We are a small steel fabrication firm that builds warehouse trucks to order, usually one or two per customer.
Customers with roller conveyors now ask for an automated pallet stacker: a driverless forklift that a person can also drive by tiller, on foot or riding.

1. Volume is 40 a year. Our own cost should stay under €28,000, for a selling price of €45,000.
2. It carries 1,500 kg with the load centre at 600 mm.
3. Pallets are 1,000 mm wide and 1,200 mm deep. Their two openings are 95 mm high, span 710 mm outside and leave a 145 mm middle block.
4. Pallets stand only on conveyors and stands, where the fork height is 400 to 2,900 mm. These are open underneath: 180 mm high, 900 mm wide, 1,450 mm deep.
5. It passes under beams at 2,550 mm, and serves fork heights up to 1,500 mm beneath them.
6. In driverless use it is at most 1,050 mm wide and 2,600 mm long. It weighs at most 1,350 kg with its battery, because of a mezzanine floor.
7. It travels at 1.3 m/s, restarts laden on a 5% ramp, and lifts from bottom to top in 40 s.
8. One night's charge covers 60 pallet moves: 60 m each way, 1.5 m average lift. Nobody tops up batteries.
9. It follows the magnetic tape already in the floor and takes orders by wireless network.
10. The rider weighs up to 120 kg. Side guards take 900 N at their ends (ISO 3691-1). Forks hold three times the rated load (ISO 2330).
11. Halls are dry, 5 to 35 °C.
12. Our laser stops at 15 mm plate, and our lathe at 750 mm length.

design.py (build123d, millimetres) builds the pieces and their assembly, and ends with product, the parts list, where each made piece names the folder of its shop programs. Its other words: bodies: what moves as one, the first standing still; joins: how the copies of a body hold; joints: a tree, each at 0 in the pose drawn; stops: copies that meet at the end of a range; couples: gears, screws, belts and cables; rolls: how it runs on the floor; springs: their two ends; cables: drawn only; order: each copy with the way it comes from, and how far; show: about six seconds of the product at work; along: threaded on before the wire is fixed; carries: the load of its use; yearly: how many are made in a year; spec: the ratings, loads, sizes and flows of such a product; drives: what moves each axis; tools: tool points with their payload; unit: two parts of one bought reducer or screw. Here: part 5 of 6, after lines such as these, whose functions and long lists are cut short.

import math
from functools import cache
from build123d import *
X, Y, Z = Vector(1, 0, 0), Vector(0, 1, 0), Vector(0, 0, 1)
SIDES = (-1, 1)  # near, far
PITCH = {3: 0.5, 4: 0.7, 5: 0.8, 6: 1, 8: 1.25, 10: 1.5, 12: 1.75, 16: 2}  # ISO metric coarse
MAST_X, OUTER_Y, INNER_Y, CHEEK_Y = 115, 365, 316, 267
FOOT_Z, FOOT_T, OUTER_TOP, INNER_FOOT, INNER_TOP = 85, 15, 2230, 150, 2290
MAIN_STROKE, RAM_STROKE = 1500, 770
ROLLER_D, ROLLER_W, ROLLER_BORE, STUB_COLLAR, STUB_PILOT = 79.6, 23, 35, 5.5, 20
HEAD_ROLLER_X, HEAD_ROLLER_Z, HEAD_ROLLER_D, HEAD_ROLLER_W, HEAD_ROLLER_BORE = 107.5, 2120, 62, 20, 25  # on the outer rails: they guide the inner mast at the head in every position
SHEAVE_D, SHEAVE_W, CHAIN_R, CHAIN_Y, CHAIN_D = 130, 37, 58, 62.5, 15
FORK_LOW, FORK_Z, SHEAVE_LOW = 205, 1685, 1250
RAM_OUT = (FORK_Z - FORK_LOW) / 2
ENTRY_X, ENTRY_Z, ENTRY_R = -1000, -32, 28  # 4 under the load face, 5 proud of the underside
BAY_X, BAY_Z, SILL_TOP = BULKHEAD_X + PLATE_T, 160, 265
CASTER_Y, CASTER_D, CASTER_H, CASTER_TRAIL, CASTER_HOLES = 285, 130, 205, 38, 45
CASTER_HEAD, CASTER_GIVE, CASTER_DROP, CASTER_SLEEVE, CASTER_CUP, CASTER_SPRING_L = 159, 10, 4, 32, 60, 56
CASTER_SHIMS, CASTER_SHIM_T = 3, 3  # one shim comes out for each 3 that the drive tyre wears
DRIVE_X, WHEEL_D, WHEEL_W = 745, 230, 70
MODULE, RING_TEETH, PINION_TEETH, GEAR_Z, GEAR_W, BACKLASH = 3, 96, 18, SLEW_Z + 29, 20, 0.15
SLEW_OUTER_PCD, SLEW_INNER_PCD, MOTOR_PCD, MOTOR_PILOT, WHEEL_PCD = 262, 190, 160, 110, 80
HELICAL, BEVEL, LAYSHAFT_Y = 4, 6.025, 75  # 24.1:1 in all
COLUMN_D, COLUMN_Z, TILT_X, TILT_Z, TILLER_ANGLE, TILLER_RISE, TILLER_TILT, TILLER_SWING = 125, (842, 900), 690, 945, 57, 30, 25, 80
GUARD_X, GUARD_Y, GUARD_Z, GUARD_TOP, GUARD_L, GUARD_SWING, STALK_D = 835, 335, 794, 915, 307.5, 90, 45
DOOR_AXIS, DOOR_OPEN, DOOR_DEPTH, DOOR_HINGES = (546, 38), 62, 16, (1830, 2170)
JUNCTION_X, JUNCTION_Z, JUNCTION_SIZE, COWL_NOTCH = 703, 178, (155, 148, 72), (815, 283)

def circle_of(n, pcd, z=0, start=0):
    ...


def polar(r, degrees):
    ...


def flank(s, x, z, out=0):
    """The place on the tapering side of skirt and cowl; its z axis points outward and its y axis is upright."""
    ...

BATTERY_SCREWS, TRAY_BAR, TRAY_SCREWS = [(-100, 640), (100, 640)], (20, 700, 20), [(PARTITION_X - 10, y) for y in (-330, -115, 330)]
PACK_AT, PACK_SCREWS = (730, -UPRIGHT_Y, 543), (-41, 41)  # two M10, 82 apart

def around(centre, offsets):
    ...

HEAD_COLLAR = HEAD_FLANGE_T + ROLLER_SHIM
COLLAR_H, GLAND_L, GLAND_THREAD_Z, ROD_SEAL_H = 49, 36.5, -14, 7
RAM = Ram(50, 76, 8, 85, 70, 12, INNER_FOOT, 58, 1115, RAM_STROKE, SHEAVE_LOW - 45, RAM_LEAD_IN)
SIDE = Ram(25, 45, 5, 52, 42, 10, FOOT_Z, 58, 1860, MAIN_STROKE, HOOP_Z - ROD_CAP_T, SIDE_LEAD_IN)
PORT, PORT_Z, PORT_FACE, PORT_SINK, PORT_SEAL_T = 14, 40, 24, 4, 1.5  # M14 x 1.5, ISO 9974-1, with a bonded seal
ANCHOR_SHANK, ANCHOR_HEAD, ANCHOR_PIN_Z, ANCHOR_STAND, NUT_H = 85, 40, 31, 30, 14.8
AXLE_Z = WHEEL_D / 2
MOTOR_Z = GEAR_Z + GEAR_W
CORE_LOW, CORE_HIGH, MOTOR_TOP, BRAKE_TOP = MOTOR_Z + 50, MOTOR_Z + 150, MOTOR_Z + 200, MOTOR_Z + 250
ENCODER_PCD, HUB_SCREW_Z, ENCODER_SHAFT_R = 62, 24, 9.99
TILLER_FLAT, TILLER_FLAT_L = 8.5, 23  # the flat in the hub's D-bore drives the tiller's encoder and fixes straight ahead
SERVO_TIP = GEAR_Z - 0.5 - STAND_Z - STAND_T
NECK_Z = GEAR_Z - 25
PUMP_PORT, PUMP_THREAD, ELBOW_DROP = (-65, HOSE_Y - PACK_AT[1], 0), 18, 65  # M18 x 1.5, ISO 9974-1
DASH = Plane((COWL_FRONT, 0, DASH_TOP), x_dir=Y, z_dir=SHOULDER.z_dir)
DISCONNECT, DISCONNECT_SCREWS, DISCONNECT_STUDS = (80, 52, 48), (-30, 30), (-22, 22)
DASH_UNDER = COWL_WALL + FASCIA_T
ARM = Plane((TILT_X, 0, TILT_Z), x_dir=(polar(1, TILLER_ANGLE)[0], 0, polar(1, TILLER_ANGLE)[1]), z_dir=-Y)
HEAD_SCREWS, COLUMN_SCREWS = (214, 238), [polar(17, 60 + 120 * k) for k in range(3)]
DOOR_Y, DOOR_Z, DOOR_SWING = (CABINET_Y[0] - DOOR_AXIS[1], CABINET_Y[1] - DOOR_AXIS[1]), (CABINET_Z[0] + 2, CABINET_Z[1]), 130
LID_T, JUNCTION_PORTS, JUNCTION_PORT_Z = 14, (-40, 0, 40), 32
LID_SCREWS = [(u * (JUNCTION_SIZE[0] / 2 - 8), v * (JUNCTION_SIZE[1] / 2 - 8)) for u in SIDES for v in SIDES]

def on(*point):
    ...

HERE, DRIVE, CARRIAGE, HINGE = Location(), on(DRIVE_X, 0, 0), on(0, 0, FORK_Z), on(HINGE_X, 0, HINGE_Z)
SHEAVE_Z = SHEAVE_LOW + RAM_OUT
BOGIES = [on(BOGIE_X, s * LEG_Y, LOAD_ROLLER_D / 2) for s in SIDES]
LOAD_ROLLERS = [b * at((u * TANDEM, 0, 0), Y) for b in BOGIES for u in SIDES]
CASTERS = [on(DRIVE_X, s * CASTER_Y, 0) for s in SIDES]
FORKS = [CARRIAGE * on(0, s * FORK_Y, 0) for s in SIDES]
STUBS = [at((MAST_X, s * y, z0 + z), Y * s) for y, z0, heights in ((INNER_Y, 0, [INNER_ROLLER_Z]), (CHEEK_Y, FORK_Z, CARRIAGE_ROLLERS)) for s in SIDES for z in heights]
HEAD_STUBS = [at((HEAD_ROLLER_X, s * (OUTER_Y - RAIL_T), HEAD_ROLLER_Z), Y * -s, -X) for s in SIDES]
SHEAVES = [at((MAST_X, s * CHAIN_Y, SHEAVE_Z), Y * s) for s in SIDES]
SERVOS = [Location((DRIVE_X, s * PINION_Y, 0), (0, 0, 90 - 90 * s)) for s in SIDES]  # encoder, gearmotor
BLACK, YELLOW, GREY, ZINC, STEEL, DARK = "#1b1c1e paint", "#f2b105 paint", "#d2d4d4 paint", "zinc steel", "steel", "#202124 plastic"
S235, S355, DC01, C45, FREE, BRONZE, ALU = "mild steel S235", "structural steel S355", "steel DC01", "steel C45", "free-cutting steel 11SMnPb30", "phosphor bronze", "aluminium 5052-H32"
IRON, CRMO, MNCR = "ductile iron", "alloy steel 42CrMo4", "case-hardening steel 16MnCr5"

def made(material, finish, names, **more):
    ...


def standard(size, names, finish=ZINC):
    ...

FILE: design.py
def unit(title, *parts):
    """A bought unit; each part is (name, finish, material, grams, threads ...)."""
    return {name: {"bought": title, "finish": finish, "material": material, "grams": grams, **({"threads": sum(threads, [])} if threads else {})} for name, finish, material, grams, *threads in parts}


def thread(m, points, way, length, pitch=None, male=False):
    return [{"male": male, "d": m, "pitch": pitch or PITCH[m], "from": list(Vector(p)), "to": list(Vector(p) + way * length)} for p in points]


O = [(0, 0, 0)]
NECK, RED = thread(22, O, -Z, 14, 1.5, True), "#c8201a plastic"
PIECES = {
    **made(S355, BLACK, "Foot plate, Outer rail, Inner rail, Leg, Leg heel, Cross tie, Tip tie, Bogie cheek, Rocker, Deck, Drive plate, Hoop, Inner tie, Bottom tie, Mast base, Rod lug, Anchor plate, Hinge cheek, Platform arm, "
                        "Lower carriage plate, Upper carriage plate, Carriage cheek, Chain lug, Fork, Fork tip, Fork tip filler, Fork rib, Fork sole, Side member, Tiller arm cheek, Guard post, Guard finger, Platform tube"),
    **made(S235, BLACK, "Tip pad, Mast rest, Switch block, Tray bar, Steering stop, Leg cap, Post, Post cap, Cylinder steady, Bulkhead, Side beam, Sill, Battery floor, Partition, Corner bar, Rear lug, Caster bracket, Near upright, Far upright, "
                        "Cowl bracket, Skirt, Platform stop, Servo plate, Top plate, Dash fascia, Mast stop, Fork nose, Backrest, Backrest rail, Backrest post, Tiller column, Tiller bracket, Tiller switch bracket, "
                        "Tiller arm front, Tiller arm back, Pivot boss, Guard sleeve, Guard arm, Stop stalk, Platform tongue, Platform plate, Platform rim, "
                        "Frame plate, Frame post, Frame bar, Cabinet tray, Shelf stand, Shelf, Hoop gusset, Lower hoop gusset, Hose bracket, Rail pad, Backrest pad, Toe guard, Platform spring lug, Outer stop, Sensor guard"),
    **made(S235, GREY, "Door lug, Sensor post"),
    **made(S235, ZINC, "Caster shim"),
    **made(S355, BLACK, "Side cylinder foot, Side cylinder barrel, Ram foot, Ram barrel, Roller stub"),
    **made(S355, BLACK, "Side cylinder collar", threads=thread(SIDE.thread, [(0, 0, 36)], -Z, 18, 2)),
    **made(S355, BLACK, "Ram collar", threads=thread(RAM.thread, [(0, 0, 36)], -Z, 18, 2)),
    **made(IRON, "blackened steel", "Side gland", threads=thread(SIDE.thread, [(0, 0, GLAND_THREAD_Z)], -Z, GLAND_L + GLAND_THREAD_Z, 2, True)),
    **made(IRON, "blackened steel", "Ram gland", threads=thread(RAM.thread, [(0, 0, GLAND_THREAD_Z)], -Z, GLAND_L + GLAND_THREAD_Z, 2, True)),
    **made(C45, "chrome", "Side plunger, Ram plunger"),
    **made(C45, STEEL, "Roller axle, Rocker pin, Tiller pin, Platform pin, Ring gear"),
    **made(CRMO, STEEL, "Steering pinion, Sheave pin, Tiller shaft"),
    **made(CRMO, "blackened steel", "Head stub"),
    **made(MNCR, BLACK, "Track strip"),
    **made(C45, "blackened steel", "Crosshead, Rod cap"),
    **made(C45, "#b9a052 metal", "Sheave"),
    **made(FREE, STEEL, "Side stop tube, Ram stop tube, Sheave spacer"),
    **made(FREE, ZINC, "Servo pillar, Wire eye, Cowl sleeve, Tread sleeve, Spring foot spacer, Spring head spacer"),
    **made(FREE, "blackened steel", "Tiller housing, Guard cap"),
    **made(BRONZE, "bronze", "Side guide, Ram guide, Thrust pad, Head thrust pad, Pivot bush, Stop pad"),
    **made(DC01, YELLOW, "Side panel"),
    **made(DC01, GREY, "Cabinet, Cabinet floor, Cabinet roof, Cabinet door"),
    **made("galvanised steel DX51D", ZINC, "Gear plate"),
    **made(ALU, "aluminium", "Controller plate, Board tray"),
    **made(DC01, "#55575a paint", "Platform tread"),
    **made("ABS", "#f2b105 plastic", "Cowl, Dash cover"),
    **made("foam", "black rubber", "Guard pad, Guard cushion"),
    **made("FR4", "green", "Interface board"),

    **standard("ISO4762 M4x6", "Bleed screw"), **standard("ISO4762 M4x10", "Encoder screw with thread lock"), **standard("ISO4762 M5x12", "Unit screw, Tip sensor screw"), **standard("ISO4762 M5x16", "Switch screw"),
    **standard("ISO4762 M6x16", "Servo screw, Height encoder screw"), **standard("ISO4762 M6x25", "Wire eye screw, Column screw"), **standard("ISO4762 M6x40", "Hose clamp screw"),
    **standard("ISO4762 M6x60", "Brake screw"), **standard("ISO4762 M6x65", "Manifold screw"), **standard("ISO4762 M8x16", "Shelf screw", "blackened steel"),
    **standard("ISO4762 M8x20", "Top plate screw"), **standard("ISO4762 M8x25", "Housing screw, Caster screw with thread lock"), **standard("ISO4762 M8x30", "Slewing screw, Motor screw", "blackened steel"), **standard("ISO4762 M8x35", "Anchor plate screw", "blackened steel"),
    **standard("ISO4762 M8x60", "Ring gear screw"), **standard("ISO4762 M10x20", "Sheave screw with thread lock, Frame screw"), **standard("ISO4762 M10x25", "Wheel screw with thread lock, Power pack screw, Battery screw"),
    **standard("ISO4762 M10x30", "Side cylinder screw", "blackened steel"), **standard("ISO4762 M10x35", "Side guide screw with thread lock, Drive plate screw with thread lock"), **standard("ISO4762 M10x55", "Rod cap screw with thread lock"),
    **standard("ISO4762 M12x30", "Ram foot screw", "blackened steel"), **standard("ISO4762 M12x40", "Ram guide screw with thread lock, Backrest screw", "blackened steel"), **standard("ISO4762 M12x180", "Guard screw", "blackened steel"),
    **standard("ISO7380 M3x8", "Board screw"), **standard("ISO7380 M4x8", "Rail screw"), **standard("ISO7380 M4x10", "Stop pad screw"), **standard("ISO7380 M4x20", "Lid screw"),
    **standard("ISO7380 M4x25", "Load photocell screw"), **standard("ISO7380 M5x8", "Blanking screw"), **standard("ISO7380 M5x20", "Tread screw"),
    **standard("ISO7380 M5x10", "Junction box screw"), **standard("ISO7380 M5x12", "Fascia screw, Disconnect screw"), **standard("ISO7380 M5x16", "Panel screw, Guard switch screw"), **standard("ISO7380 M6x10", "Entry roller screw with thread lock"),
    **standard("ISO7380 M6x12", "Tray screw, Cowl screw, Cabinet screw"), **standard("ISO7380 M6x16", "Controller plate screw, Pinion screw with thread lock, Tiller head screw"),
    **standard("ISO7380 M8x16", "Pin screw with thread lock"), **standard("ISO7380 M8x22", "Head stub screw with thread lock", "blackened steel"), **standard("ISO7380 M8x25", "Skirt screw"),
    **standard("ISO7380 M8x40", "Rail pad screw"), **standard("ISO10642 M8x35", "Mast stop screw", "blackened steel"),
    **standard("ISO10642 M6x16", "Thrust pad screw with thread lock"), **standard("ROD M16x40", "Crosshead stud with thread lock"), **standard("ISO4026 M4x8", "Hub set screw with thread lock"), **standard("ISO4026 M6x10", "Stalk set screw"),
    **standard("ISO4032 M16", "Anchor nut"), **standard("CLINCH M5", "Clinch nut"), **standard("ISO7089 M8", "Anchor plate shim"),
    **standard("ISO2338 10x20", "Guard dowel", STEEL), **standard("ISO2338 8x20", "Column dowel, Slewing dowel", STEEL), **standard("ISO2338 12x20", "Guard stop", STEEL), **standard("MAGNET 10x10", "Guard magnet", "chrome"),
    **standard("ISO2338 8x60", "Spring head pin", STEEL), **standard("ISO2338 8x80", "Spring foot pin", STEEL), **standard("ISO2338 10x90", "Tilt stop", STEEL),
    **standard("BEARING 6205", "Bearing inner ring, Bearing outer ring", STEEL), **standard("ORING 38x3", "Side O-ring", "black rubber"), **standard("ORING 66x3", "Ram O-ring", "black rubber"),
    **standard("STANDOFF M3x12", "Board stand-off"), **standard("STANDOFF M4x8", "Rail stand-off"), **standard("GLAND M16", "Cable gland", "#c9cbcc plastic"),

    **unit("heavy slotted spring pin ISO 8752 12 x 35", ("Swing pin", "blackened steel", "spring steel", 20)),
    **unit("heavy slotted spring pin ISO 8752 12 x 40", ("Swing stop", "blackened steel", "spring steel", 23)),
    **unit("ball bearing 6305-2RS C3, 25 x 62 x 17, C0 11.6 kN", ("Sheave bearing inner ring", STEEL, "steel", 70), ("Sheave bearing outer ring", STEEL, "steel", 160)),
    **unit("leaf chain anchor bolt M16 for BL534, with its hardened pin and split pin", ("Chain anchor", "blackened steel", CRMO, 250, thread(16, O, -Z, ANCHOR_SHANK, male=True)), ("Chain pin", STEEL, CRMO, 8)),
    **unit("shim ring DIN 988 35 x 45 x 1", ("Roller shim", STEEL, "steel", 5)),
    **unit("shim ring DIN 988 25 x 35 x 1", ("Head roller shim", STEEL, "steel", 4)),
    **unit("shim ring DIN 988 20 x 28 x 1", ("Tiller shim", STEEL, "steel", 2.4)), **unit("shim ring DIN 988 20 x 28 x 2", ("Platform shim", STEEL, "steel", 4.7)),
    **unit("shim washer 10.5 x 30, from 1 to 3 thick in steps of 0.1", ("Drive plate shim", STEEL, "steel", 10)),
    **unit("bonded seal 14.7 x 22 x 1.5, NBR lip, 50 MPa", ("Port seal", ZINC, "steel", 2)),
    **unit("copper sealing ring DIN 7603 4 x 8 x 1", ("Bleed seal", "copper", "copper", 0.3)),
    **unit("cable gland M25 x 1.5 with a seal for several cables", ("Box gland", "#c9cbcc plastic", "PA6", 18, thread(25, O, -Z, 10, 1.5, True))),
    **unit("lock nut M25 x 1.5", ("Box gland nut", "#c9cbcc plastic", "PA6", 3, thread(25, O, Z, 6, 1.5))),
    **unit("washer DIN 440 8.4 x 28 x 3", ("Pin washer", ZINC, "steel", 13)),
    **unit("washer 6.4 x 26 x 2", ("Pinion washer", ZINC, "steel", 8)),
    **unit("washer 10.5 x 32 x 3", ("Sheave washer", ZINC, "steel", 17)),
    **unit("washer 10.5 x 32 x 3", ("Rod cap washer", ZINC, "steel", 17)),
    **unit("circlip DIN 471 25 x 1.2", ("Tiller circlip", "blackened steel", "spring steel", 2)),
    **unit("rubber friction washer 30 x 40 x 4", ("Guard friction washer", "black rubber", "rubber NBR", 3)),
    **unit("push-in cable grommet 20 / 12", ("Grommet", "black rubber", "rubber NBR", 4)),
    **unit("push-in slit grommet 24 / 15", ("Hose grommet", "black rubber", "rubber NBR", 7)),
    **unit("push-in cable grommet 50 / 42", ("Partition grommet", "black rubber", "rubber NBR", 9)),
    **unit("slit cable grommet 8 / 5", ("Door grommet", "black rubber", "rubber NBR", 0.3)),
    **unit("shoulder screw ISO 7379 10 x 12, M8", ("Shoulder screw with thread lock", "blackened steel", "steel", 22, thread(8, O, -Z, 13, male=True))),
    **unit("microcellular polyurethane washer 53.5 x 60 x 4, 150 N at 3.5", ("Swing friction washer", "black rubber", "foam", 1)),
    **unit("lock nut M16 x 1.5", ("Gland nut", "#c9cbcc plastic", "PA6", 1, thread(16, O, Z, 5, 1.5))),
    **unit("lock nut M22 x 1.5", ("Panel nut", DARK, "PA6", 2, thread(22, O, Z, 6, 1.5))),
    **unit("flat gasket 22 x 30 x 1.2", ("Key switch gasket", "black rubber", "rubber EPDM", 0.4)), **unit("flat gasket 48 x 58 x 1.2", ("Gauge gasket", "black rubber", "rubber EPDM", 1)),
    **unit("polyurethane rod seal 25 x 33 x 7, 40 MPa", ("Side rod seal", "#2a62b8 rubber", "TPU", 3)),
    **unit("polyurethane rod seal 50 x 58 x 7, 40 MPa", ("Ram rod seal", "#2a62b8 rubber", "TPU", 5)),
    **unit("polyurethane back-up ring 38.2 x 43 x 1.3, 95 Shore A, 40 MPa", ("Side back-up ring", "#e6e2d3 plastic", "TPU", 0.5)),
    **unit("polyurethane back-up ring 66.2 x 71 x 1.3, 95 Shore A, 40 MPa", ("Ram back-up ring", "#e6e2d3 plastic", "TPU", 0.8)),
    **unit("metal-cased wiper 25 x 33 x 7", ("Side wiper", "black rubber", "rubber NBR", 5)),
    **unit("metal-cased wiper 50 x 58 x 7", ("Ram wiper", "black rubber", "rubber NBR", 9)),
    **unit("hose burst valve M14 x 1.5 with hose nipple, 35 MPa", ("Burst valve", ZINC, "steel", 45, thread(PORT, O, -Z, 12, 1.5, True))),
    **unit("hydraulic distributor block, 4 ports, 35 MPa", ("Manifold", ZINC, "steel", 1350)),
    **unit("twin clamp for 12 mm pipe and hose", ("Hose clamp", DARK, "PP", 100)),
    **unit("clip for a 30 x 30 cable duct", ("Duct clip", DARK, "PA6", 6)),
    **unit("sealed mast roller bearing 35 x 79.6 x 23, C 44 kN", ("Mast roller inner ring", STEEL, "steel", 170), ("Mast roller", STEEL, "steel", 520)),
    **unit("sealed mast roller bearing 25 x 62 x 20, C 31 kN", ("Head roller inner ring", STEEL, "steel", 95), ("Head roller", STEEL, "steel", 280)),
    **unit("polyurethane load roller 80 x 70 with ball bearings, 600 kg", ("Load roller core", STEEL, "steel", 220), ("Load roller", "#8a3a20 rubber", "TPU", 800)),
    **unit("pallet entry roller 56 x 40 in its bracket", ("Entry roller bracket", BLACK, "steel", 290), ("Entry roller", DARK, "PA6", 100)),
    # Each castor presses with 660 to 1,150 N over its travel, so that the drive wheel keeps 5 kN or more of the empty truck's rear axle load
    **unit("sprung swivel castor 130 x 55, polyurethane, 450 kg, travel 14, preload 660 N", ("Caster plate", ZINC, "steel", 840), ("Caster stem", ZINC, "steel", 630), ("Caster spring", "blackened steel", "spring steel", 200),
           ("Caster fork", ZINC, "steel", 850), ("Caster wheel", "#8a3a20 rubber", "TPU", 1700)),
    **unit("sealed four-point slewing bearing 140 x 290 x 29", ("Slewing outer ring", STEEL, "steel", 4500), ("Slewing inner ring", STEEL, "steel", 4900)),
    **unit("helical-bevel wheel gearbox 24.1:1, 400 N m", ("Gearbox case", "#3a3d42 paint", "cast iron", 19000, thread(8, circle_of(8, SLEW_INNER_PCD, NECK_Z, 22.5), -Z, 20)),
           ("Gearbox input pinion", STEEL, "steel", 250), ("Gearbox layshaft", STEEL, "steel", 1700), ("Gearbox output shaft", STEEL, "steel", 4200, thread(10, circle_of(5, WHEEL_PCD, 20), Z, 17))),
    **unit("polyurethane drive wheel 230 x 70, 1,100 kg", ("Drive wheel", "#8a3a20 rubber", "TPU", 6500)),

    **unit("AC traction motor 24 V 1.3 kW 3,545 rpm", ("Traction stator", "aluminium", "aluminium", 11000, thread(6, circle_of(3, 112, MOTOR_TOP, 60), -Z, 14)), ("Traction rotor", STEEL, "steel", 4600)),
    **unit("spring-applied brake 24 V 30 W 16 N m", ("Brake", "blackened steel", "steel", 3200, thread(4, circle_of(2, ENCODER_PCD, 50), -Z, 12)), ("Brake disc", STEEL, "steel", 350)),
    **unit("hollow-shaft encoder 20 mm, 24 V 1 W", ("Shaft encoder", DARK, "aluminium", 110), ("Shaft encoder hub", STEEL, "aluminium", 40, thread(4, [(18, 0, HUB_SCREW_Z)], -X, 8))),
    **unit("absolute hollow-shaft safety encoder, two independent channels, 20 mm D-bore, 24 V 1 W", ("Tiller encoder", DARK, "aluminium", 120),
           ("Tiller encoder hub", STEEL, "aluminium", 40, thread(4, [(18, 0, HUB_SCREW_Z)], -X, 18 - TILLER_FLAT))),
    **unit("steering servo gearmotor 24 V 250 W, 50:1, 35 N m", ("Steering gearmotor", "blackened steel", "steel", 3400), ("Steering gearmotor shaft", STEEL, "steel", 220, thread(6, [(0, 0, SERVO_TIP)], Z, 17.5))),
    **unit("multi-turn absolute encoder with bearing block, 24 V 1.5 W", ("Steering encoder", "aluminium", "aluminium", 700), ("Steering encoder shaft", STEEL, "steel", 220, thread(6, [(0, 0, SERVO_TIP)], Z, 17.5))),
    **unit("hydraulic power pack 24 V 2.2 kW, 2.0 ml, 21 MPa, 5 l, with contactor, check, relief and lowering valves and a pressure-compensated flow regulator of 7 l/min",
           ("Pump block", "aluminium", "aluminium", 3300, thread(10, [(u, 0, 0) for u in PACK_SCREWS], -Y, 20), thread(PUMP_THREAD, [PUMP_PORT], X, 15, 1.5)),
           ("Oil tank", "#e6e2d3 plastic", "HDPE", 5100), ("Pump motor", BLACK, "steel", 8200), ("Lowering valve", DARK, "steel", 400), ("Flow regulator", ZINC, "steel", 50)),
    **unit("swept 90 degree hose end DN 8 with swivel nut and sealed stud M18 x 1.5, 35 MPa", ("Hose elbow", ZINC, "steel", 180, thread(PUMP_THREAD, O, -Z, 12, 1.5, True))),
    **unit("valve-regulated gel traction battery 24 V 210 Ah with insulated poles, in its steel tray", ("Battery", "#303236 paint", "steel", 200000, thread(10, [(BAY_X, y, z) for y, z in BATTERY_SCREWS], X, 20))),
    **unit("AC traction controller 24 V 350 A (2 min) with CAN, interlock input, brake and contactor outputs", ("Traction controller", DARK, "aluminium", 1700)),
    **unit("steering servo controller 24 V 40 A with CAN", ("Steering controller", DARK, "aluminium", 600)),
    **unit("main contactor 24 V 250 A", ("Main contactor", DARK, "PA6", 450)),
    **unit("fuse holder with insulating cover and 200 A main fuse", ("Fuse block", DARK, "PA6", 130), ("Fuse cover", DARK, "PC", 22)),
    **unit("fuse holder with 10 A control fuse", ("Control fuse", DARK, "PA6", 100)),
    **unit("fuse holder with 40 A strip fuse", ("Steering fuse", DARK, "PA6", 110)),
    **unit("horn 24 V 20 W", ("Horn", DARK, "steel", 180)),
    **unit("battery plug and socket 350 A with handle, 184 x 70 x 33 mated", ("Battery socket", "#8d9094 plastic", "PC", 300), ("Battery plug", "#8d9094 plastic", "PC", 330)),
    **unit("wireless bridge and Ethernet switch 24 V 10 W", ("Wireless bridge", "#1669b5 paint", "aluminium", 1100), ("Antenna", DARK, "ABS", 10)),
    **unit("fanless navigation computer 24 V 30 W", ("Navigation computer", BLACK, "aluminium", 2100)),
    **unit("draw-wire encoder 3.5 m, 24 V 1 W", ("Height encoder", DARK, "aluminium", 420)),
    **unit("inductive switch 24 V 0.3 W, three-wire PNP, range 8 mm", ("Home switch", DARK, "PBT-GF30", 35)),
    **unit("inductive safety switch M12, 24 V 0.5 W, range 4 mm", ("Tilt switch", "chrome", "brass", 28, thread(12, O, -Z, 9, 1, True))),
    **unit("inductive safety switch M18, 24 V 0.5 W, range 8 mm", ("Fold switch", "chrome", "brass", 60, thread(18, O, -Z, 26, 1, True))),
    **unit("pressure-sensitive safety mat ISO 13856-1, four-wire, 24 V 0.1 W, 552 x 392 x 8, switching at 1.5 kPa", ("Rider sensor", "black rubber", "rubber NBR", 1900)),
    **unit("reed switch 24 V 0.5 A, range 25 mm", ("Guard switch", DARK, "PBT-GF30", 10)),
    **unit("M8 sensor distributor, 24 V 4 A", ("Sensor distributor", DARK, "PBT-GF30", 30)),
    **unit("ultrasonic sensor M18, 24 V 0.7 W", ("Leg tip sensor", "chrome", "brass", 60, thread(18, O, -Z, 26, 1, True))),
    **unit("photocell M18, 24 V 0.5 W", ("Fork photocell", DARK, "ABS", 15, thread(18, O, -Z, 14, 1, True))),
    **unit("photocell 24 V 0.5 W with its slotted bracket", ("Load photocell", DARK, "ABS", 35), ("Load photocell bracket", ZINC, "steel", 38)),
    **unit("magnetic guide sensor 24 V 1.5 W", ("Guide sensor", DARK, "aluminium", 350)),
    **unit("roller lever limit switch 24 V 3 A, travel 20", ("Dock switch", "aluminium", "aluminium", 110), ("Dock switch roller", "brass", "brass", 65)),
    **unit("emergency disconnect switch 24 V 250 A, two M8 studs", ("Disconnect switch", DARK, "PA6", 480, thread(5, [(u, 0, -DASH_UNDER) for u in DISCONNECT_SCREWS], -Z, 13)), ("Disconnect mushroom", RED, "PA6", 20)),
    **unit("key switch 24 V 10 A", ("Key switch", DARK, "zinc", 70, NECK), ("Key", DARK, "brass", 12)),
    **unit("battery gauge and hour meter 24 V 0.5 W", ("Battery gauge", DARK, "ABS", 80, thread(48, O, -Z, 14, 1.5, True)), ("Gauge nut", DARK, "ABS", 6, thread(48, O, Z, 6, 1.5))),
    **unit("tiller head 24 V with speed knobs, lift buttons and belly switch", ("Tiller head", DARK, "PA6-GF30", 1900, thread(6, [(s, 18, 0) for s in HEAD_SCREWS], -Y, 14)),
           ("Belly switch", DARK, "PA6", 60), ("Speed knob", "#e39a10 plastic", "PA6", 12), ("Lift button", "#e39a10 plastic", "PA6", 6)),
    **unit("gas spring 15 / 6, stroke 90, 225 long when free, 200 N", ("Gas spring", BLACK, "steel", 110)),  # 15 N m against the arm's 8: let go, the tiller rises and the truck brakes
    **unit("gas spring 18 / 8, damped both ways, stroke 120, 386 long when free, 500 N", ("Platform gas spring", BLACK, "steel", 240)),
    **unit("emergency stop button in its case, 24 V 3 A", ("Stop button case", DARK, "PC", 140), ("Stop button", RED, "PA6", 20)),
    **unit("weld-on lift-off hinge 50 with stop", ("Door hinge pin", GREY, "steel", 40), ("Door hinge socket", GREY, "steel", 25)),
    **unit("top-hat rail EN 60715 35 x 7.5, 262 long", ("DIN rail", ZINC, "steel", 85)),
    **unit("DC converter 24 V to 24 V 120 W, rail clip", ("Logic converter", "aluminium", "aluminium", 520)),
    **unit("safety relay 24 V 3 W, two force-guided 8 A contacts in series, rail clip", ("Safety relay", "#e8c010 plastic", "PA6", 260)),
    **unit("safety mat relay 24 V 2 W, two channels, rail clip", ("Mat relay", "#e8c010 plastic", "PA6", 150)),
    **unit("row of terminals 24 V 24 A, rail clip", ("Terminal row", "#9a9da0 plastic", "PA6", 300)),
    **unit("programmable controller 24 V 10 W, rail clip", ("Motion controller", DARK, "PC", 560)),
    **unit("vehicle controller 24 V 8 W with terminal plugs, rail clip", ("Vehicle controller", DARK, "aluminium", 900), ("Terminal plug", "#2f9a6a plastic", "PA6", 25)),
    **unit("selector switch 22 mm, 24 V 3 A", ("Mode switch", DARK, "PA6", 45, NECK)),
    **unit("cam lock 22 mm", ("Door lock", "chrome", "zinc", 60, NECK), ("Door lock cam", ZINC, "steel", 17)),
    **unit("junction box 155 x 148 x 72 with terminals", ("Junction box", "#dcdcd6 plastic", "ABS", 330, thread(4, around((0, 0, JUNCTION_SIZE[2] - LID_T), LID_SCREWS), -Z, 14)), ("Junction box lid", "#dcdcd6 plastic", "ABS", 130)),
    **{name: piece for name, size, grams in (("Mast duct", "30 x 30 x 1026", 230), ("Shoulder duct", "30 x 30 x 136", 30), ("Post duct", "30 x 30 x 754", 170), ("Step duct", "30 x 30 x 160", 36),
                                            ("Skirt duct", "25 x 25 x 508", 90), ("Carriage duct", "30 x 30 x 560", 125))
       for piece in unit(f"slotted cable duct {size} on foam tape", (name, "#b9bbbd plastic", "PVC", grams)).values()},
}

# Order of assembly, with the joins that each step makes
# Each weldment is painted after its last seam; chains, hoses and wiring go in with what they join but are no steps here

JOINS = []


def copies(names):
    """'Leg 1-2, Deck' gives Leg-1, Leg-2, Deck-1."""
    out = []
    for item in names.split(", "):
        name, _, span = item.rpartition(" ") if item[-1].isdigit() else (item, "", "1")
        first, _, last = span.partition("-")
        out += [item] if item[0] == "@" else [f"{name}-{k}" for k in range(int(first), int(last or first) + 1)]
    return out


def join(names, **joins):
    """weld, press, glue, snap or clamp name what these copies are joined to, shared out evenly; a semicolon starts a further list."""
    here = copies(names)
    for how, lists in joins.items():
        for others in map(copies, lists.split("; ")):
            count = max(len(here), len(others))
            JOINS.extend([here[k * len(here) // count], others[k * len(others) // count], how] for k in range(count))


def put(names, way=None, travel=40, **joins):
    join(names, **joins)
    return {"put": copies(names), **({"from": [round(v, 5) for v in way], "travel": travel} if way else {})}


def put_by(names, *moves):
    return {"put": copies(names), "path": [[round(v, 5) for v in move] for move in moves]}


def group(name, *steps):
    return {"group": name, "steps": list(steps)}


def span(k, count, first=1):
    """The numbers of the k-th set of so many copies."""
    return f"{first + k * count}-{first + (k + 1) * count - 1}"


BOTH = list(enumerate(SIDES))
OUT = {s: flank(s, 0, 0).z_dir for s in SIDES}
DOOR_OUT, DOOR_ALONG = Vector(*polar(1, DOOR_OPEN)), Vector(*polar(1, DOOR_OPEN - 90))


def cylinder_steps(name, k, length):
    """Plunger, stop tube and sealed gland go into a welded shell."""
    return [
        group(f"{name} plunger {k}", put(f"{name} plunger {k}"), put(f"{name} guide {k}", -Z), put(f"{name} guide screw with thread lock {k}", -Z, 60)),
        put(f"@{name} plunger {k}", Z, length), put(f"{name} stop tube {k}", Z, length),
        group(f"{name} gland {k}", put(f"{name} gland {k}"), put(f"{name} back-up ring {k}", -Z), put(f"{name} O-ring {k}", -Z),
              put(f"{name} rod seal {k}", -Z, 15), put(f"{name} wiper {k}", Z, 15, press=f"{name} gland {k}")),
        put(f"@{name} gland {k}", Z, length)]


def port_steps(k, way):
    return [put(f"{name} {k}", way) for name in ("Port seal", "Burst valve", "Bleed seal", "Bleed screw")]


def anchor_steps(k):
    """A nut above the plate and two below it set the chain's length."""
    return [group(f"anchor {k}", put(f"Chain anchor {k}, Chain pin {k}"), put(f"Anchor nut {k}", -Z, 70)), put(f"@anchor {k}", Z, 70), put(f"Anchor nut {k + 4}", -Z, 50), put(f"Anchor nut {k + 8}", -Z)]


def roller_steps(numbers, s):
    return [put(f"Roller shim {numbers}", Y * s), put(f"Mast roller inner ring {numbers}, Mast roller {numbers}", Y * s), put(f"Thrust pad {numbers}", Y * s), put(f"Thrust pad screw with thread lock {numbers}", Y * s)]


ORDER = [
    # chassis weldment
    put("Foot plate"), put("Tip pad 1-2", -Z, weld="Foot plate"), put("Outer rail 1-2", Z, weld="Foot plate"), put("Mast rest 1-2, Switch block", Z, 60, weld="Foot plate"),
    put("Leg heel 1-2", -X, weld="Foot plate; Outer rail 1-2; Mast rest 1-2"), put("Hoop", X, weld="Outer rail 1-2"), put("Hoop gusset 1-2", Z, weld="Hoop; Outer rail 1-2"),
    put("Lower hoop gusset 1-2", -Z, weld="Hoop; Outer rail 1-2"), put("Hose bracket", -X, weld="Hoop"),
    put("Leg 1-2", Z, 80, weld="Foot plate; Outer rail 1-2; Leg heel 1-2"), put("Leg cap 1-2", -X, weld="Leg 1-2"), put("Sensor guard 1-2", -X, weld="Leg cap 1-2"),
    put("Cross tie 1-2, Tip tie", Z, 80, weld="Leg 1; Leg 2"), put("Bogie cheek 1-4", -Z, 60, weld="Leg 1-2"),
    *[put(f"Post {k + 1}", Y * s, 90, weld=f"Foot plate; Outer rail {k + 1}") for k, s in BOTH],
    put("Bulkhead", X, weld="Foot plate; Post 1-2"), put("Post cap 1-2", Z, weld="Post 1-2; Bulkhead; Outer rail 1-2"), put("Cylinder steady 1-4", X, 90, weld="Outer rail 1-2"),
    put("Side beam 1-2", X, weld="Post 1-2"), put("Side member 1-2", X, weld="Bulkhead"), put("Battery floor", Z, 700, weld="Side beam 1-2; Side member 1-2; Bulkhead"),
    put("Sill 1-2", Z, 120, weld="Side beam 1-2; Post 1-2"), put("Partition", X, 250, weld="Battery floor; Side member 1-2"), put("Tray bar", -X, weld="Partition"),
    *[put(f"Corner bar {k + 1}", Y * s, 50, weld=f"Side member {k + 1}") for k, s in BOTH],
    put("Deck", X, weld="Partition; Corner bar 1-2; Side member 1-2"), put("Steering stop 1-2", -Z, weld="Deck"),
    put("Rear lug 1-2, Caster bracket 1-2", -Z, weld="Deck"), put("Near upright, Far upright", X, 340, weld="Deck; Partition"), put("Cowl bracket 1-4", X, 90, weld="Partition"),

    # running gear
    *[step for k, s in BOTH for step in (
        group(f"bogie {k + 1}", put(f"Rocker {2 * k + 1}"), put(f"Roller axle {span(k, 2)}", Y, press=f"Rocker {2 * k + 1}"), put(f"Load roller core {span(k, 2)}, Load roller {span(k, 2)}", Y, 100),
              put(f"Rocker {2 * k + 2}", Y, press=f"Roller axle {span(k, 2)}")),
        put(f"@bogie {k + 1}", -Z, 90), put(f"Rocker pin {k + 1}", Y * s, 130),
        *[put(f"{name} {2 * k + j + 1}", Y * u) for j, u in BOTH for name in ("Pin washer", "Pin screw with thread lock")],
        *[put(f"Caster shim {CASTER_SHIMS * (k + 1) - j}", -Z) for j in range(CASTER_SHIMS)],
        put(f"Caster plate {k + 1}, Caster stem {k + 1}, Caster spring {k + 1}, Caster fork {k + 1}, Caster wheel {k + 1}", -Z, 50), put(f"Caster screw with thread lock {span(k, 4)}", -Z))],

    # sensors, side cylinders
    put("Leg tip sensor 1-2", -X, 50), put("Guide sensor", -Z), put("Tip sensor screw 1-2", -Z), put("Dock switch, Dock switch roller", -X), put("Tip sensor screw 3-4", -X),
    put("Height encoder, Manifold, Home switch", Z, 60), put("Height encoder screw 1-2, Manifold screw 1-2, Switch screw 1-2", Z, 70),
    put("Sensor distributor 1, Hose clamp 1-2", -X), put("Switch screw 3-4, Hose clamp screw 1-2", -X, 50), put("Grommet 3", Z, 20, press="Deck"), put("Grommet 4", -X, 20, press="Tip tie"), put("Grommet 5", -Y, 20, press="Leg 1"),
    *[step for k, s in BOTH for step in (
        group(f"side cylinder {k + 1}", put(f"Side cylinder foot {k + 1}"), put(f"Side cylinder barrel {k + 1}", Z, weld=f"Side cylinder foot {k + 1}"),
              put(f"Side cylinder collar {k + 1}", Z, weld=f"Side cylinder barrel {k + 1}"), *cylinder_steps("Side", k + 1, 1750)),
        put(f"@side cylinder {k + 1}", Z, 2200), put(f"Side cylinder screw {k + 1}", -Z), *port_steps(k + 1, Y * -s))],

    # carriage, crosshead, inner mast
    group("carriage", put("Lower carriage plate"), put("Carriage cheek 1-2, Chain lug 1-2", X, weld="Lower carriage plate"), put("Upper carriage plate", -X, weld="Carriage cheek 1-2"),
          put("Fork rib 1-4", -X, weld="Lower carriage plate"), put("Fork 1-2", Z, 60, weld="Lower carriage plate; Fork rib 1-4"), put("Fork sole 1-2", -Z, weld="Fork 1-2; Fork rib 1-4; Lower carriage plate"),
          put("Fork tip 1-2", -X, weld="Fork 1-2; Fork rib 1-4"), put("Fork tip filler 1-4", -Z, 60, weld="Fork tip 1-2"), put("Fork nose 1-2", -X, weld="Fork tip 1-2"),
          *[put(f"Roller stub {span(k, 2, 3)}", Y * s, weld=f"Carriage cheek {k + 1}") for k, s in BOTH], *[step for k, s in BOTH for step in roller_steps(span(k, 2, 3), s)],
          put("Fork photocell 1-2", -X), put("Entry roller bracket 1-2, Entry roller 1-2", -Z, 60), put("Entry roller screw with thread lock 1-4", -Z), put("Wire eye", Y), put("Wire eye screw", Y),
          *anchor_steps(3), *anchor_steps(4),
          group("backrest", put("Backrest"), put("Backrest rail", -X, 60, weld="Backrest"), put("Backrest post 1-4", -X, 60, weld="Backrest; Backrest rail"),
                *[put(f"Backrest pad {span(k, 2)}", Y * s, weld="Backrest") for k, s in BOTH],
                put("Sensor post", Z, weld="Backrest"), put("Load photocell, Load photocell bracket", -X), put("Load photocell screw 1-2", -X)),
          put("@backrest", Z, 520), *[put(f"Backrest screw {span(k, 2)}", Y * s) for k, s in BOTH], put("Carriage duct", Z, glue="Backrest")),
    group("crosshead", put("Crosshead"), put("Sheave pin", Y, 130, press="Crosshead"),
          *[step for k, s in BOTH for step in (
              group(f"sheave {k + 1}", put(f"Sheave {k + 1}"), put(f"Sheave bearing inner ring {2 * k + 1}, Sheave bearing outer ring {2 * k + 1}", Y * -s), put(f"Sheave spacer {2 * k + 2}", Y * s),
                    put(f"Sheave bearing inner ring {2 * k + 2}, Sheave bearing outer ring {2 * k + 2}", Y * s)),
              put(f"Sheave spacer {2 * k + 1}", Y * s, 50), put(f"@sheave {k + 1}", Y * s, 50), put(f"Sheave washer {k + 1}", Y * s), put(f"Sheave screw with thread lock {k + 1}", Y * s))]),
    group("inner mast", put("Mast base"), put("Inner rail 1-2", Z, weld="Mast base"), put("Bottom tie", X, weld="Inner rail 1-2; Mast base"), put("Inner tie 1-2", X, weld="Inner rail 1; Inner rail 2"), put("Rod lug 1-2", X, weld="Inner tie 2"),
          *[put(f"Roller stub {k + 1}, Track strip {k + 1}", Y * s, weld=f"Inner rail {k + 1}") for k, s in BOTH], *[step for k, s in BOTH for step in roller_steps(k + 1, s)],
          put("Sensor distributor 2", -X), put("Switch screw 5-6", -X), put("Hose clamp 3", X), put("Hose clamp screw 3", X, 50),
          group("ram", put("Ram foot"), put("Ram barrel", Z, weld="Ram foot"), put("Anchor plate", Z, 180, weld="Ram barrel"), put("Ram collar", Z, weld="Ram barrel"), *cylinder_steps("Ram", 1, 950)),
          put("@ram", -X, 200), put("Ram foot screw", -Z), put("Anchor plate shim 1-2", X), put("Anchor plate screw 1-2", Z), *port_steps(3, Y), *anchor_steps(1), *anchor_steps(2),
          put("@carriage", Z, 700), put("Mast stop 1-2", Z, 90),
          *[step for k, s in BOTH for step in (put(f"Mast stop screw {span(k, 2)}", Y * s), put(f"Stop pad {k + 1}", Y * -s), put(f"Stop pad screw {span(k, 2)}", Y * -s))],
          put("Crosshead stud with thread lock", Z), put("@crosshead", Z, 420)),
    put("Rod cap 1-2", Z), put("@inner mast", Z, 2150), put("Outer stop 1-2", Z, 560),
    *[step for k, s in BOTH for step in (
        put(f"Rail pad {k + 1}", Y * s), put(f"Rail pad screw {span(k, 2)}", Y * s, 50),
        group(f"head roller {k + 1}", put(f"Head stub {k + 1}"), put(f"Head roller shim {k + 1}", Y * -s), put(f"Head roller inner ring {k + 1}, Head roller {k + 1}", Y * -s),
              put(f"Head thrust pad {k + 1}", Y * -s), put(f"Thrust pad screw with thread lock {k + 7}", Y * -s)),
        put(f"@head roller {k + 1}", Z, 220), put(f"Head stub screw with thread lock {span(k, 2)}", Y * s))],
    put("Rod cap washer 1-2", Z), put("Rod cap screw with thread lock 1-2", Z, 60),

    # battery, boards, shelf, power pack, controllers
    put("Horn", X), put("Unit screw 11-12", X), put("Battery", Z, 680), put("Battery screw 1-2", -X),
    group("board tray", put("Board tray"), put("Board stand-off 1-20, Clinch nut 1-4", -Z, 20, press="Board tray"), put("Grommet 1-2", Z, 20, press="Board tray"),
          put("Interface board 1-2, Battery socket, Fuse block, Fuse cover", Z), put("Board screw 1-20, Unit screw 13-16", Z)),
    put("@board tray", Z, 60), put("Tray screw 1-3", Z), put_by("Battery plug", -X * 30, Z * 100, Y * 300),
    *[step for k, s in BOTH for step in (
        group(f"side panel {k + 1}", put(f"Side panel {k + 1}"), put(f"Clinch nut {span(k, 3, 9)}", -X, 20, press=f"Side panel {k + 1}")), put(f"@side panel {k + 1}", Y * s))], put("Panel screw 1-6", X),
    group("shelf", put("Shelf stand"), put("Shelf", Z, 50, weld="Shelf stand"), put("Clinch nut 5-8", -Z, 20, press="Shelf"), put("Wireless bridge, Antenna, Navigation computer", Z), put("Unit screw 17-20", Z)),
    put("@shelf", Z, 400), put("Shelf screw 1-4", X),
    put("Hose grommet", Z, 20, press="Deck"), put("Partition grommet 1-2", X, 20, press="Partition"),
    group("power pack", put("Pump block, Oil tank, Pump motor, Lowering valve, Flow regulator"), put("Hose elbow", -X)), put("@power pack", X, 340), put("Power pack screw 1-2", Y),
    group("controller plate", put("Controller plate"), put("Traction controller, Steering controller, Main contactor, Steering fuse, Control fuse", Y), put("Unit screw 1-10", Y)),
    put("@controller plate", X, 320), put("Controller plate screw 1-4", Y),

    # drive unit
    put("Drive plate shim 1-6", Z), put("Drive plate", Z), put("Drive plate screw with thread lock 1-6", Z),
    put("Slewing dowel 1-2", Z, press="Drive plate"), put("Slewing outer ring, Slewing inner ring", Z), put("Slewing screw 1-8", Z),
    group("gearbox", put("Gearbox case, Gearbox input pinion, Gearbox layshaft, Gearbox output shaft"), put("Drive wheel", -Y, 80), put("Wheel screw with thread lock 1-5", -Y, 60)),
    put("@gearbox", -Z, 220), put("Ring gear", Z), put("Ring gear screw 1-8", Z, 70), put("Traction stator, Traction rotor", Z, 100), put("Motor screw 1-4", Z),
    put("Brake, Brake disc", Z, 90), put("Brake screw 1-3", Z, 70), put("Shaft encoder 1, Shaft encoder hub 1", Z), put("Encoder screw with thread lock 1-2", Z), put("Hub set screw with thread lock 1", X),
    put("Servo pillar 1-4", Z), put("Pin washer 9-12", -Z), put("Pin screw with thread lock 9-12", -Z), put("Servo plate 1-2", Z), put("Pin washer 13-16", Z), put("Pin screw with thread lock 13-16", Z),
    *[step for k, name in enumerate(("Steering encoder", "Steering gearmotor")) for step in (
        group(name.lower(), put(f"{name}, {name} shaft"), put(f"Steering pinion {k + 1}", -Z), put(f"Pinion washer {k + 1}", -Z), put(f"Pinion screw with thread lock {k + 1}", -Z)),
        put(f"@{name.lower()}", Z, 70), put(f"Servo screw {span(k, 4)}", Z))],

    # skirt, top plate, dash
    group("skirt", put("Skirt"), put("Hinge cheek 1-2", X, weld="Skirt"), put("Platform stop", Z, weld="Skirt; Hinge cheek 1-2"), put("Toe guard", -Z, weld="Skirt"), put("Fold switch", X, 50)),
    put("@skirt", X, 360), *[put(f"Skirt screw {span(k, 2)}", OUT[s]) for k, s in BOTH], put("Skirt screw 5-8", X),
    group("top plate", put("Tiller housing"), put("Bearing inner ring 1, Bearing outer ring 1", -Z), put("Bearing inner ring 2, Bearing outer ring 2", Z), put("Swing stop 1-2", Z, press="Tiller housing"),
          put("Swing friction washer", Z), put("Tiller shaft", Z, 110), put("Column dowel", Z, press="Tiller shaft"),
          put("Tiller circlip", -Z, snap="Tiller shaft"), put("Swing pin", -X, press="Tiller shaft"), put("Top plate", -Z, 100), put("Housing screw 1-4", Z), put("Guard dowel 1-4", Z, press="Top plate"),
          put("Tiller encoder, Tiller encoder hub", -Z), put("Encoder screw with thread lock 3-4", -Z), put("Hub set screw with thread lock 2", X), put("Guard switch 1-2", Z), put("Guard switch screw 1-4", Z),
          group("fascia", put("Dash fascia"), put_by("Disconnect switch", -DASH.z_dir * 13, -DASH.y_dir * 90), put("Disconnect screw 1-2", DASH.z_dir)), put("@fascia", Z), put("Fascia screw 1-2", Z, 80),
          put("Dash cover", Z, 70), put("Key switch gasket, Gauge gasket", DASH.z_dir), put("Grommet 6", DASH.z_dir, 20, press="Dash cover"),
          put("Disconnect mushroom, Key switch, Key, Battery gauge", DASH.z_dir, 70), put("Panel nut 1, Gauge nut", -DASH.z_dir, 42)),
    put("@top plate", Z, 90), put("Top plate screw 1-6", Z),

    # tiller, cowl, guards, platform
    group("tiller column", put("Tiller column"), put("Tiller bracket, Tiller switch bracket", Z, weld="Tiller column"), put("Tilt switch", Y), put("Blanking screw 1-2", -Y)), put("@tiller column", Z), put("Column screw 1-3", Z, 60),
    group("tiller arm", put("Tiller arm front"), *[put(f"Tiller arm cheek {k + 1}", ARM.z_dir * s, weld="Tiller arm front") for k, s in BOTH], put("Tiller arm back", -ARM.y_dir, weld="Tiller arm cheek 1-2"),
          put("Pivot boss 1", Y, 70, weld="Tiller arm cheek 1-2"), *[put(f"Pivot bush {k + 1}", ARM.z_dir * s, press="Pivot boss 1") for k, s in BOTH],
          put("Tiller head, Belly switch, Speed knob 1-2, Lift button 1-2", ARM.x_dir, 60), put("Tiller head screw 1-2", ARM.y_dir)),
    put("@tiller arm", Z, 130), put("Tiller shim 1-2", Z, 100), put("Tiller pin", -Y, 90), *[put(f"{name} {k + 5}", Y * s) for k, s in BOTH for name in ("Pin washer", "Pin screw with thread lock")],
    put("Tilt stop 1-2", -Y, 100, press="Tiller bracket; Tiller switch bracket"), put("Gas spring", -ARM.y_dir, 80),
    put("Spring foot spacer 1-2", X, 70), put_by("Spring head spacer 1-2", -ARM.x_dir * 20, -ARM.y_dir * 60),
    put("Spring foot pin", -Y, 90, press="Tiller bracket, Tiller switch bracket"), put("Spring head pin", -Y, 70, press="Tiller arm cheek 1-2"),
    put_by("Cowl", Z * 40, X * 380), *[put(f"{name} {span(k, 2)}", OUT[s]) for k, s in BOTH for name in ("Cowl sleeve", "Cowl screw")],
    *[step for k, s in BOTH for step in (
        put(f"Guard post {k + 1}", Z), put(f"Guard stop {span(k, 2)}", Z, press=f"Guard post {k + 1}"),
        group(f"guard {k + 1}", put(f"Guard sleeve {k + 1}"), put(f"Guard finger {k + 1}", -Z, weld=f"Guard sleeve {k + 1}"), put(f"Guard arm {k + 1}", X, weld=f"Guard sleeve {k + 1}"),
              *[put("Stop stalk", -X, weld="Guard arm 1"), put("Stop button case, Stop button", Z), put("Stalk set screw", -X)] if s < 0 else [], put(f"Guard pad {k + 1}", X, glue=f"Guard arm {k + 1}"),
              put(f"Guard cushion {k + 1}", -X, glue=f"Guard arm {k + 1}"), put(f"Blanking screw {k + 3}", Y * s), put(f"Guard magnet {k + 1}", -Z, glue=f"Guard finger {k + 1}")),
        put(f"@guard {k + 1}", Z, 140), put(f"Guard friction washer {k + 1}", Z), put(f"Guard cap {k + 1}", Z), put(f"Guard screw {k + 1}", Z, 190))],
    group("platform", put("Platform tube"), *[put(f"Platform arm {k + 1}", Y * s, 110, weld="Platform tube") for k, s in BOTH], put("Platform tongue", Z, weld="Platform arm 1-2"),
          put("Platform plate", Z, weld="Platform arm 1-2"), put("Platform rim, Platform spring lug", -Z, weld="Platform plate"),
          *[put(f"Pivot boss {k + 2}", Y * s, 70, weld="Platform tube") for k, s in BOTH], *[put(f"Pivot bush {k + 3}", Y * s, press=f"Pivot boss {k + 2}") for k, s in BOTH],
          put("Rider sensor", Z), put("Platform tread", Z), put("Tread sleeve 1-4", Z), put("Tread screw 1-4", Z)),
    put("@platform", X, 100), put("Platform shim 1-2", Z, 80), put("Platform pin", -Y, 410), *[put(f"{name} {k + 7}", Y * s) for k, s in BOTH for name in ("Pin washer", "Pin screw with thread lock")],
    put("Platform gas spring", -Y), put("Shoulder screw with thread lock 1-2", -Y),

    # cabinet, junction box, ducts
    group("cabinet frame", put("Frame plate"), put("Frame post 1-2", X, weld="Frame plate"), put("Frame bar 1-2", X, weld="Frame post 1; Frame post 2"), put("Cabinet tray", X, weld="Frame post 1-2")),
    put("@cabinet frame", X), put("Frame screw 1-4", X, 50),
    group("cabinet", put("Cabinet"), put("Cabinet floor", -Z, weld="Cabinet"), put("Cabinet roof", Z, weld="Cabinet"), put("Door hinge pin 1-2", Y, weld="Cabinet"), put("Door lug", X, weld="Cabinet"),
          put("Cable gland 1-6", -Z), put("Gland nut 1-6", Z)),
    put("@cabinet", Z, 60),
    group("gear plate", put("Gear plate"), put("Rail stand-off 1-4", -X, 20, press="Gear plate"), put("DIN rail 1-2", X), put("Rail screw 1-4", X),
          put("Logic converter", -Y, 130, clamp="DIN rail 1"), put("Safety relay", Y, 120, clamp="DIN rail 1"), put("Mat relay", Y, 80, clamp="DIN rail 1"), put("Terminal row", Y, 240, clamp="DIN rail 2")),
    put("@gear plate", X, 170), put("Cabinet screw 1-4", X),
    group("door", put("Cabinet door"), put("Door hinge socket 1-2", -DOOR_ALONG, weld="Cabinet door"), put("Rail stand-off 5-8", DOOR_OUT, 20, press="Cabinet door"),
          group("upper rail", put("DIN rail 3"), put("Motion controller", DOOR_ALONG, 250, clamp="DIN rail 3")), group("lower rail", put("DIN rail 4"), put("Vehicle controller, Terminal plug 1-2", DOOR_ALONG, 250)),
          put("@upper rail", -DOOR_OUT), put("@lower rail", -DOOR_OUT), put("Rail screw 5-8", -DOOR_OUT),
          put("Mode switch, Door lock", DOOR_OUT, 60), put("Panel nut 2-3", -DOOR_OUT, 60), put("Door lock cam", -DOOR_OUT), put("Door grommet", -DOOR_OUT, 20, press="Cabinet door")),
    put("@door", Z, 25),
    put("Junction box", OUT[-1]), put("Junction box screw 1-4", OUT[-1], 70), put("Box gland 1-3", flank(-1, 0, 0).x_dir), put("Box gland nut 1-3", -flank(-1, 0, 0).x_dir, 12),
    put("Junction box lid", OUT[-1]), put("Lid screw 1-4", OUT[-1]),
    put("Skirt duct", -Y, glue="Side beam 1"), put("Post duct", -Y, glue="Post 1"), put("Step duct", -Y, glue="Post 1"), put("Shoulder duct", -Y, 150, glue="Post cap 1"),
    group("mast duct", put("Mast duct"), put("Duct clip", Z, 170, clamp="Mast duct")), put("@mast duct", -Y),
]
join("Mast duct", glue="Cylinder steady 1-2")
join("Sheave bearing outer ring 1-4, Bearing outer ring 1-2", press="Sheave 1-2, Tiller housing")
join("Sheave bearing inner ring 1-4", press="Sheave pin")
join("Bearing inner ring 1-2", press="Tiller shaft")
join("Vehicle controller", clamp="DIN rail 4")

# What moves

BODIES = {
    "chassis": copies("Foot plate"),
    "drive unit": copies("Slewing inner ring, Gearbox case, Ring gear, Ring gear screw 1-8, Traction stator, Motor screw 1-4, Brake, Brake screw 1-3, Shaft encoder 1, Encoder screw with thread lock 1-2"),
    "drive wheel": copies("Gearbox output shaft, Drive wheel, Wheel screw with thread lock 1-5"),
    "layshaft": copies("Gearbox layshaft"),
    "traction rotor": copies("Traction rotor, Gearbox input pinion, Brake disc, Shaft encoder hub 1, Hub set screw with thread lock 1"),
    "encoder pinion": copies("Steering encoder shaft, Steering pinion 1, Pinion washer 1, Pinion screw with thread lock 1"),
    "steering pinion": copies("Steering gearmotor shaft, Steering pinion 2, Pinion washer 2, Pinion screw with thread lock 2"),
    "inner mast": copies("Inner rail 1-2, Mast base, Bottom tie, Inner tie 1-2, Rod lug 1-2, Anchor plate, Anchor plate screw 1-2, Roller stub 1-2, Roller shim 1-2, Mast roller inner ring 1-2, Thrust pad 1-2, Thrust pad screw with thread lock 1-2, "
                         "Track strip 1-2, Mast stop 1-2, Mast stop screw 1-4, Side plunger 1-2, Side guide 1-2, Side guide screw with thread lock 1-2, Rod cap 1-2, Rod cap washer 1-2, Rod cap screw with thread lock 1-2, "
                         "Hose clamp 3, Hose clamp screw 3, Stop pad 1-2, Stop pad screw 1-4, Ram foot, Ram barrel, Ram collar, Ram stop tube, Ram gland, Ram O-ring, Ram back-up ring, "
                         "Ram rod seal, Ram wiper, Ram foot screw, Port seal 3, Burst valve 3, Bleed seal 3, Bleed screw 3, Anchor plate shim 1-2, "
                         "Chain anchor 1-2, Chain pin 1-2, Anchor nut 1-2, Anchor nut 5-6, Anchor nut 9-10, Sensor distributor 2, Switch screw 5-6"),
    "ram": copies("Ram plunger, Ram guide, Ram guide screw with thread lock, Crosshead, Crosshead stud with thread lock, Sheave pin, Sheave bearing inner ring 1-4, Sheave spacer 1-4, Sheave washer 1-2, Sheave screw with thread lock 1-2"),
    "carriage": copies("Lower carriage plate, Upper carriage plate, Carriage cheek 1-2, Chain lug 1-2, Fork 1-2, Fork tip 1-2, Fork tip filler 1-4, Fork rib 1-4, Fork sole 1-2, Fork nose 1-2, Fork photocell 1-2, Entry roller bracket 1-2, Entry roller screw with thread lock 1-4, "
                       "Backrest, Backrest rail, Backrest post 1-4, Backrest pad 1-4, Backrest screw 1-4, Wire eye, Wire eye screw, Carriage duct, Roller stub 3-6, Roller shim 3-6, Mast roller inner ring 3-6, Thrust pad 3-6, Thrust pad screw with thread lock 3-6, "
                       "Sensor post, Load photocell, Load photocell bracket, Load photocell screw 1-2, Chain anchor 3-4, Chain pin 3-4, Anchor nut 3-4, Anchor nut 7-8, Anchor nut 11-12"),
    "tiller column": copies("Tiller shaft, Tiller circlip, Swing pin, Tiller column, Column screw 1-3, Tiller bracket, Tiller switch bracket, Tilt switch, Tilt stop 1-2, Tiller pin, Pin washer 5-6, Pin screw with thread lock 5-6, Bearing inner ring 1-2, Column dowel, "
                            "Tiller encoder hub, Hub set screw with thread lock 2, Spring foot pin, Spring foot spacer 1-2, Gas spring, Blanking screw 1-2"),
    "tiller arm": copies("Tiller arm cheek 1-2, Tiller arm front, Tiller arm back, Pivot boss 1, Pivot bush 1-2, Tiller shim 1-2, Spring head pin, Spring head spacer 1-2, "
                         "Tiller head, Belly switch, Speed knob 1-2, Lift button 1-2, Tiller head screw 1-2"),
    "guard 1": copies("Guard finger 1, Guard magnet 1, Guard sleeve 1, Guard arm 1, Guard pad 1, Guard cushion 1, Blanking screw 3, Stop stalk, Stop button case, Stop button, Stalk set screw"),
    "guard 2": copies("Guard finger 2, Guard magnet 2, Guard sleeve 2, Guard arm 2, Guard pad 2, Guard cushion 2, Blanking screw 4"),
    "platform": copies("Platform tube, Platform arm 1-2, Platform tongue, Platform plate, Platform rim, Platform tread, Rider sensor, Tread sleeve 1-4, Tread screw 1-4, "
                       "Pivot boss 2-3, Pivot bush 3-4, Platform shim 1-2, Platform spring lug, Shoulder screw with thread lock 2"),
    "door": copies("Cabinet door, Door grommet, Door hinge socket 1-2, Rail stand-off 5-8, DIN rail 3-4, Rail screw 5-8, Motion controller, Vehicle controller, Terminal plug 1-2, Mode switch, Door lock, Door lock cam, Panel nut 2-3"),
    **{f"{body} {k + 1}": copies(names.format(k=k + 1, two=span(k, 2))) for k in range(2) for body, names in (
        ("sheave", "Sheave {k}, Sheave bearing outer ring {two}"), ("entry roller", "Entry roller {k}"), ("bogie", "Rocker {two}, Roller axle {two}, Load roller core {two}"),
        ("caster stem", "Caster stem {k}"), ("caster", "Caster fork {k}"), ("caster wheel", "Caster wheel {k}"))},
    **{f"load roller {k}": [f"Load roller-{k}"] for k in range(1, 5)},
    **{f"mast roller {k}": [f"Mast roller-{k}"] for k in range(1, 7)},
    **{f"mast roller {k + 6}": [f"Head roller-{k}"] for k in (1, 2)},
}


def joint(name, on_body, moves, place, axis, limits=None, kind="hinge", **more):
    point = place.position if isinstance(place, Location) else Vector(place)
    return {"name": name, "type": kind, "on": on_body, "moves": moves, "at": list(point), "axis": list(axis), **({"range": list(limits)} if limits else {}), **more}


def wheel(body, on_body, place, axis=Y, **more):
    return joint(body, on_body, body, place, axis, **more)


RAM_RANGE = (-RAM_OUT, RAM_STROKE - RAM_OUT)
JOINTS = [
    joint("steering", "chassis", "drive unit", (DRIVE_X, 0, GEAR_Z), Z, (-90, 90)),
    joint("traction", "drive unit", "drive wheel", (DRIVE_X, 0, AXLE_Z), Y),
    joint("main lift", "chassis", "inner mast", (MAST_X, 0, INNER_FOOT), Z, (0, MAIN_STROKE), "slide"),
    joint("free lift", "inner mast", "ram", (MAST_X, 0, SHEAVE_Z), Z, RAM_RANGE, "slide"),
    joint("forks", "inner mast", "carriage", (MAST_X, 0, FORK_Z), Z, [2 * v for v in RAM_RANGE], "slide"),
    joint("tiller swing", "chassis", "tiller column", (DRIVE_X, 0, COLUMN_Z[0]), Z, (-TILLER_SWING, TILLER_SWING), holds_by=copies("Swing friction washer, Tiller shaft")),
    joint("tiller tilt", "tiller column", "tiller arm", (TILT_X, 0, TILT_Z), Y, (-TILLER_RISE, TILLER_TILT)),
    joint("platform", "chassis", "platform", HINGE, -Y, (0, 90)),
    joint("door", "chassis", "door", (*DOOR_AXIS, DOOR_HINGES[0]), Z, (-DOOR_OPEN, DOOR_SWING - DOOR_OPEN), holds_by="hand", lifts_off=True),
    *[joint(f"guard {k + 1}", "chassis", f"guard {k + 1}", (GUARD_X, s * GUARD_Y, GUARD_Z), Z * s, (0, GUARD_SWING), holds_by=[f"Guard friction washer-{k + 1}", f"Guard sleeve-{k + 1}"]) for k, s in BOTH],
    wheel("layshaft", "drive unit", (DRIVE_X, LAYSHAFT_Y, 240), Z), wheel("traction rotor", "drive unit", (DRIVE_X, 0, MOTOR_Z), Z),
    *[wheel(body, "chassis", place * on(0, 0, GEAR_Z), Z) for body, place in zip(("encoder pinion", "steering pinion"), SERVOS)],
    *[j for k, s in BOTH for j in (
        wheel(f"sheave {k + 1}", "ram", SHEAVES[k]), wheel(f"entry roller {k + 1}", "carriage", FORKS[k] * on(ENTRY_X, 0, ENTRY_Z)), wheel(f"bogie {k + 1}", "chassis", BOGIES[k], limits=(-5, 5)),
        joint(f"caster stem {k + 1}", "chassis", f"caster stem {k + 1}", CASTERS[k] * on(0, 0, CASTER_H), Z, (-CASTER_DROP, CASTER_GIVE), "slide"),
        wheel(f"caster {k + 1}", f"caster stem {k + 1}", CASTERS[k] * on(0, 0, CASTER_HEAD - 8), Z), wheel(f"caster wheel {k + 1}", f"caster {k + 1}", CASTERS[k] * on(CASTER_TRAIL, 0, CASTER_D / 2)))],
    *[wheel(f"load roller {k + 1}", f"bogie {k // 2 + 1}", place) for k, place in enumerate(LOAD_ROLLERS)],
    *[wheel(f"mast roller {k + 1}", "inner mast" if k < 2 else "carriage", place * on(0, 0, STUB_COLLAR + ROLLER_W / 2)) for k, place in enumerate(STUBS)],
    *[wheel(f"mast roller {k + 7}", "chassis", place * on(0, 0, HEAD_COLLAR + HEAD_ROLLER_W / 2)) for k, place in enumerate(HEAD_STUBS)],
]


def stop(name, value, names):
    return {"joint": name, "at": value, "between": copies(names)}


STOPS_MET = [
    stop("main lift", 0, "Mast base, Mast rest 1"), stop("main lift", MAIN_STROKE, "Mast roller 1, Outer stop 1"),
    stop("free lift", RAM_RANGE[0], "Ram guide, Ram foot"), stop("free lift", RAM_RANGE[1], "Ram guide, Ram stop tube"), stop("forks", 2 * RAM_RANGE[1], "Mast roller 4, Mast stop 1"),
    stop("tiller swing", -TILLER_SWING, "Swing pin, Swing stop 1"), stop("tiller swing", TILLER_SWING, "Swing pin, Swing stop 2"),
    stop("tiller tilt", -TILLER_RISE, "Tiller arm cheek 1, Tilt stop 2"), stop("tiller tilt", TILLER_TILT, "Tiller arm cheek 1, Tilt stop 1"),
    *[stop(f"guard {k}", angle, f"Guard finger {k}, Guard stop {pin}") for k, angle, pin in ((1, 0, 2), (1, GUARD_SWING, 1), (2, 0, 3), (2, GUARD_SWING, 4))],
    stop("platform", 0, "Platform arm 1, Platform stop"), stop("platform", 90, "Platform arm 1, Platform stop"),
    *[stop(f"caster stem {k}", mm, f"Caster stem {k}, Caster plate {k}") for k in (1, 2) for mm in (-CASTER_DROP, CASTER_GIVE)],
]


def ram_to(mm):
    return {"free lift": mm, **{f"sheave {k}": -math.degrees(mm / CHAIN_R) for k in (1, 2)}}
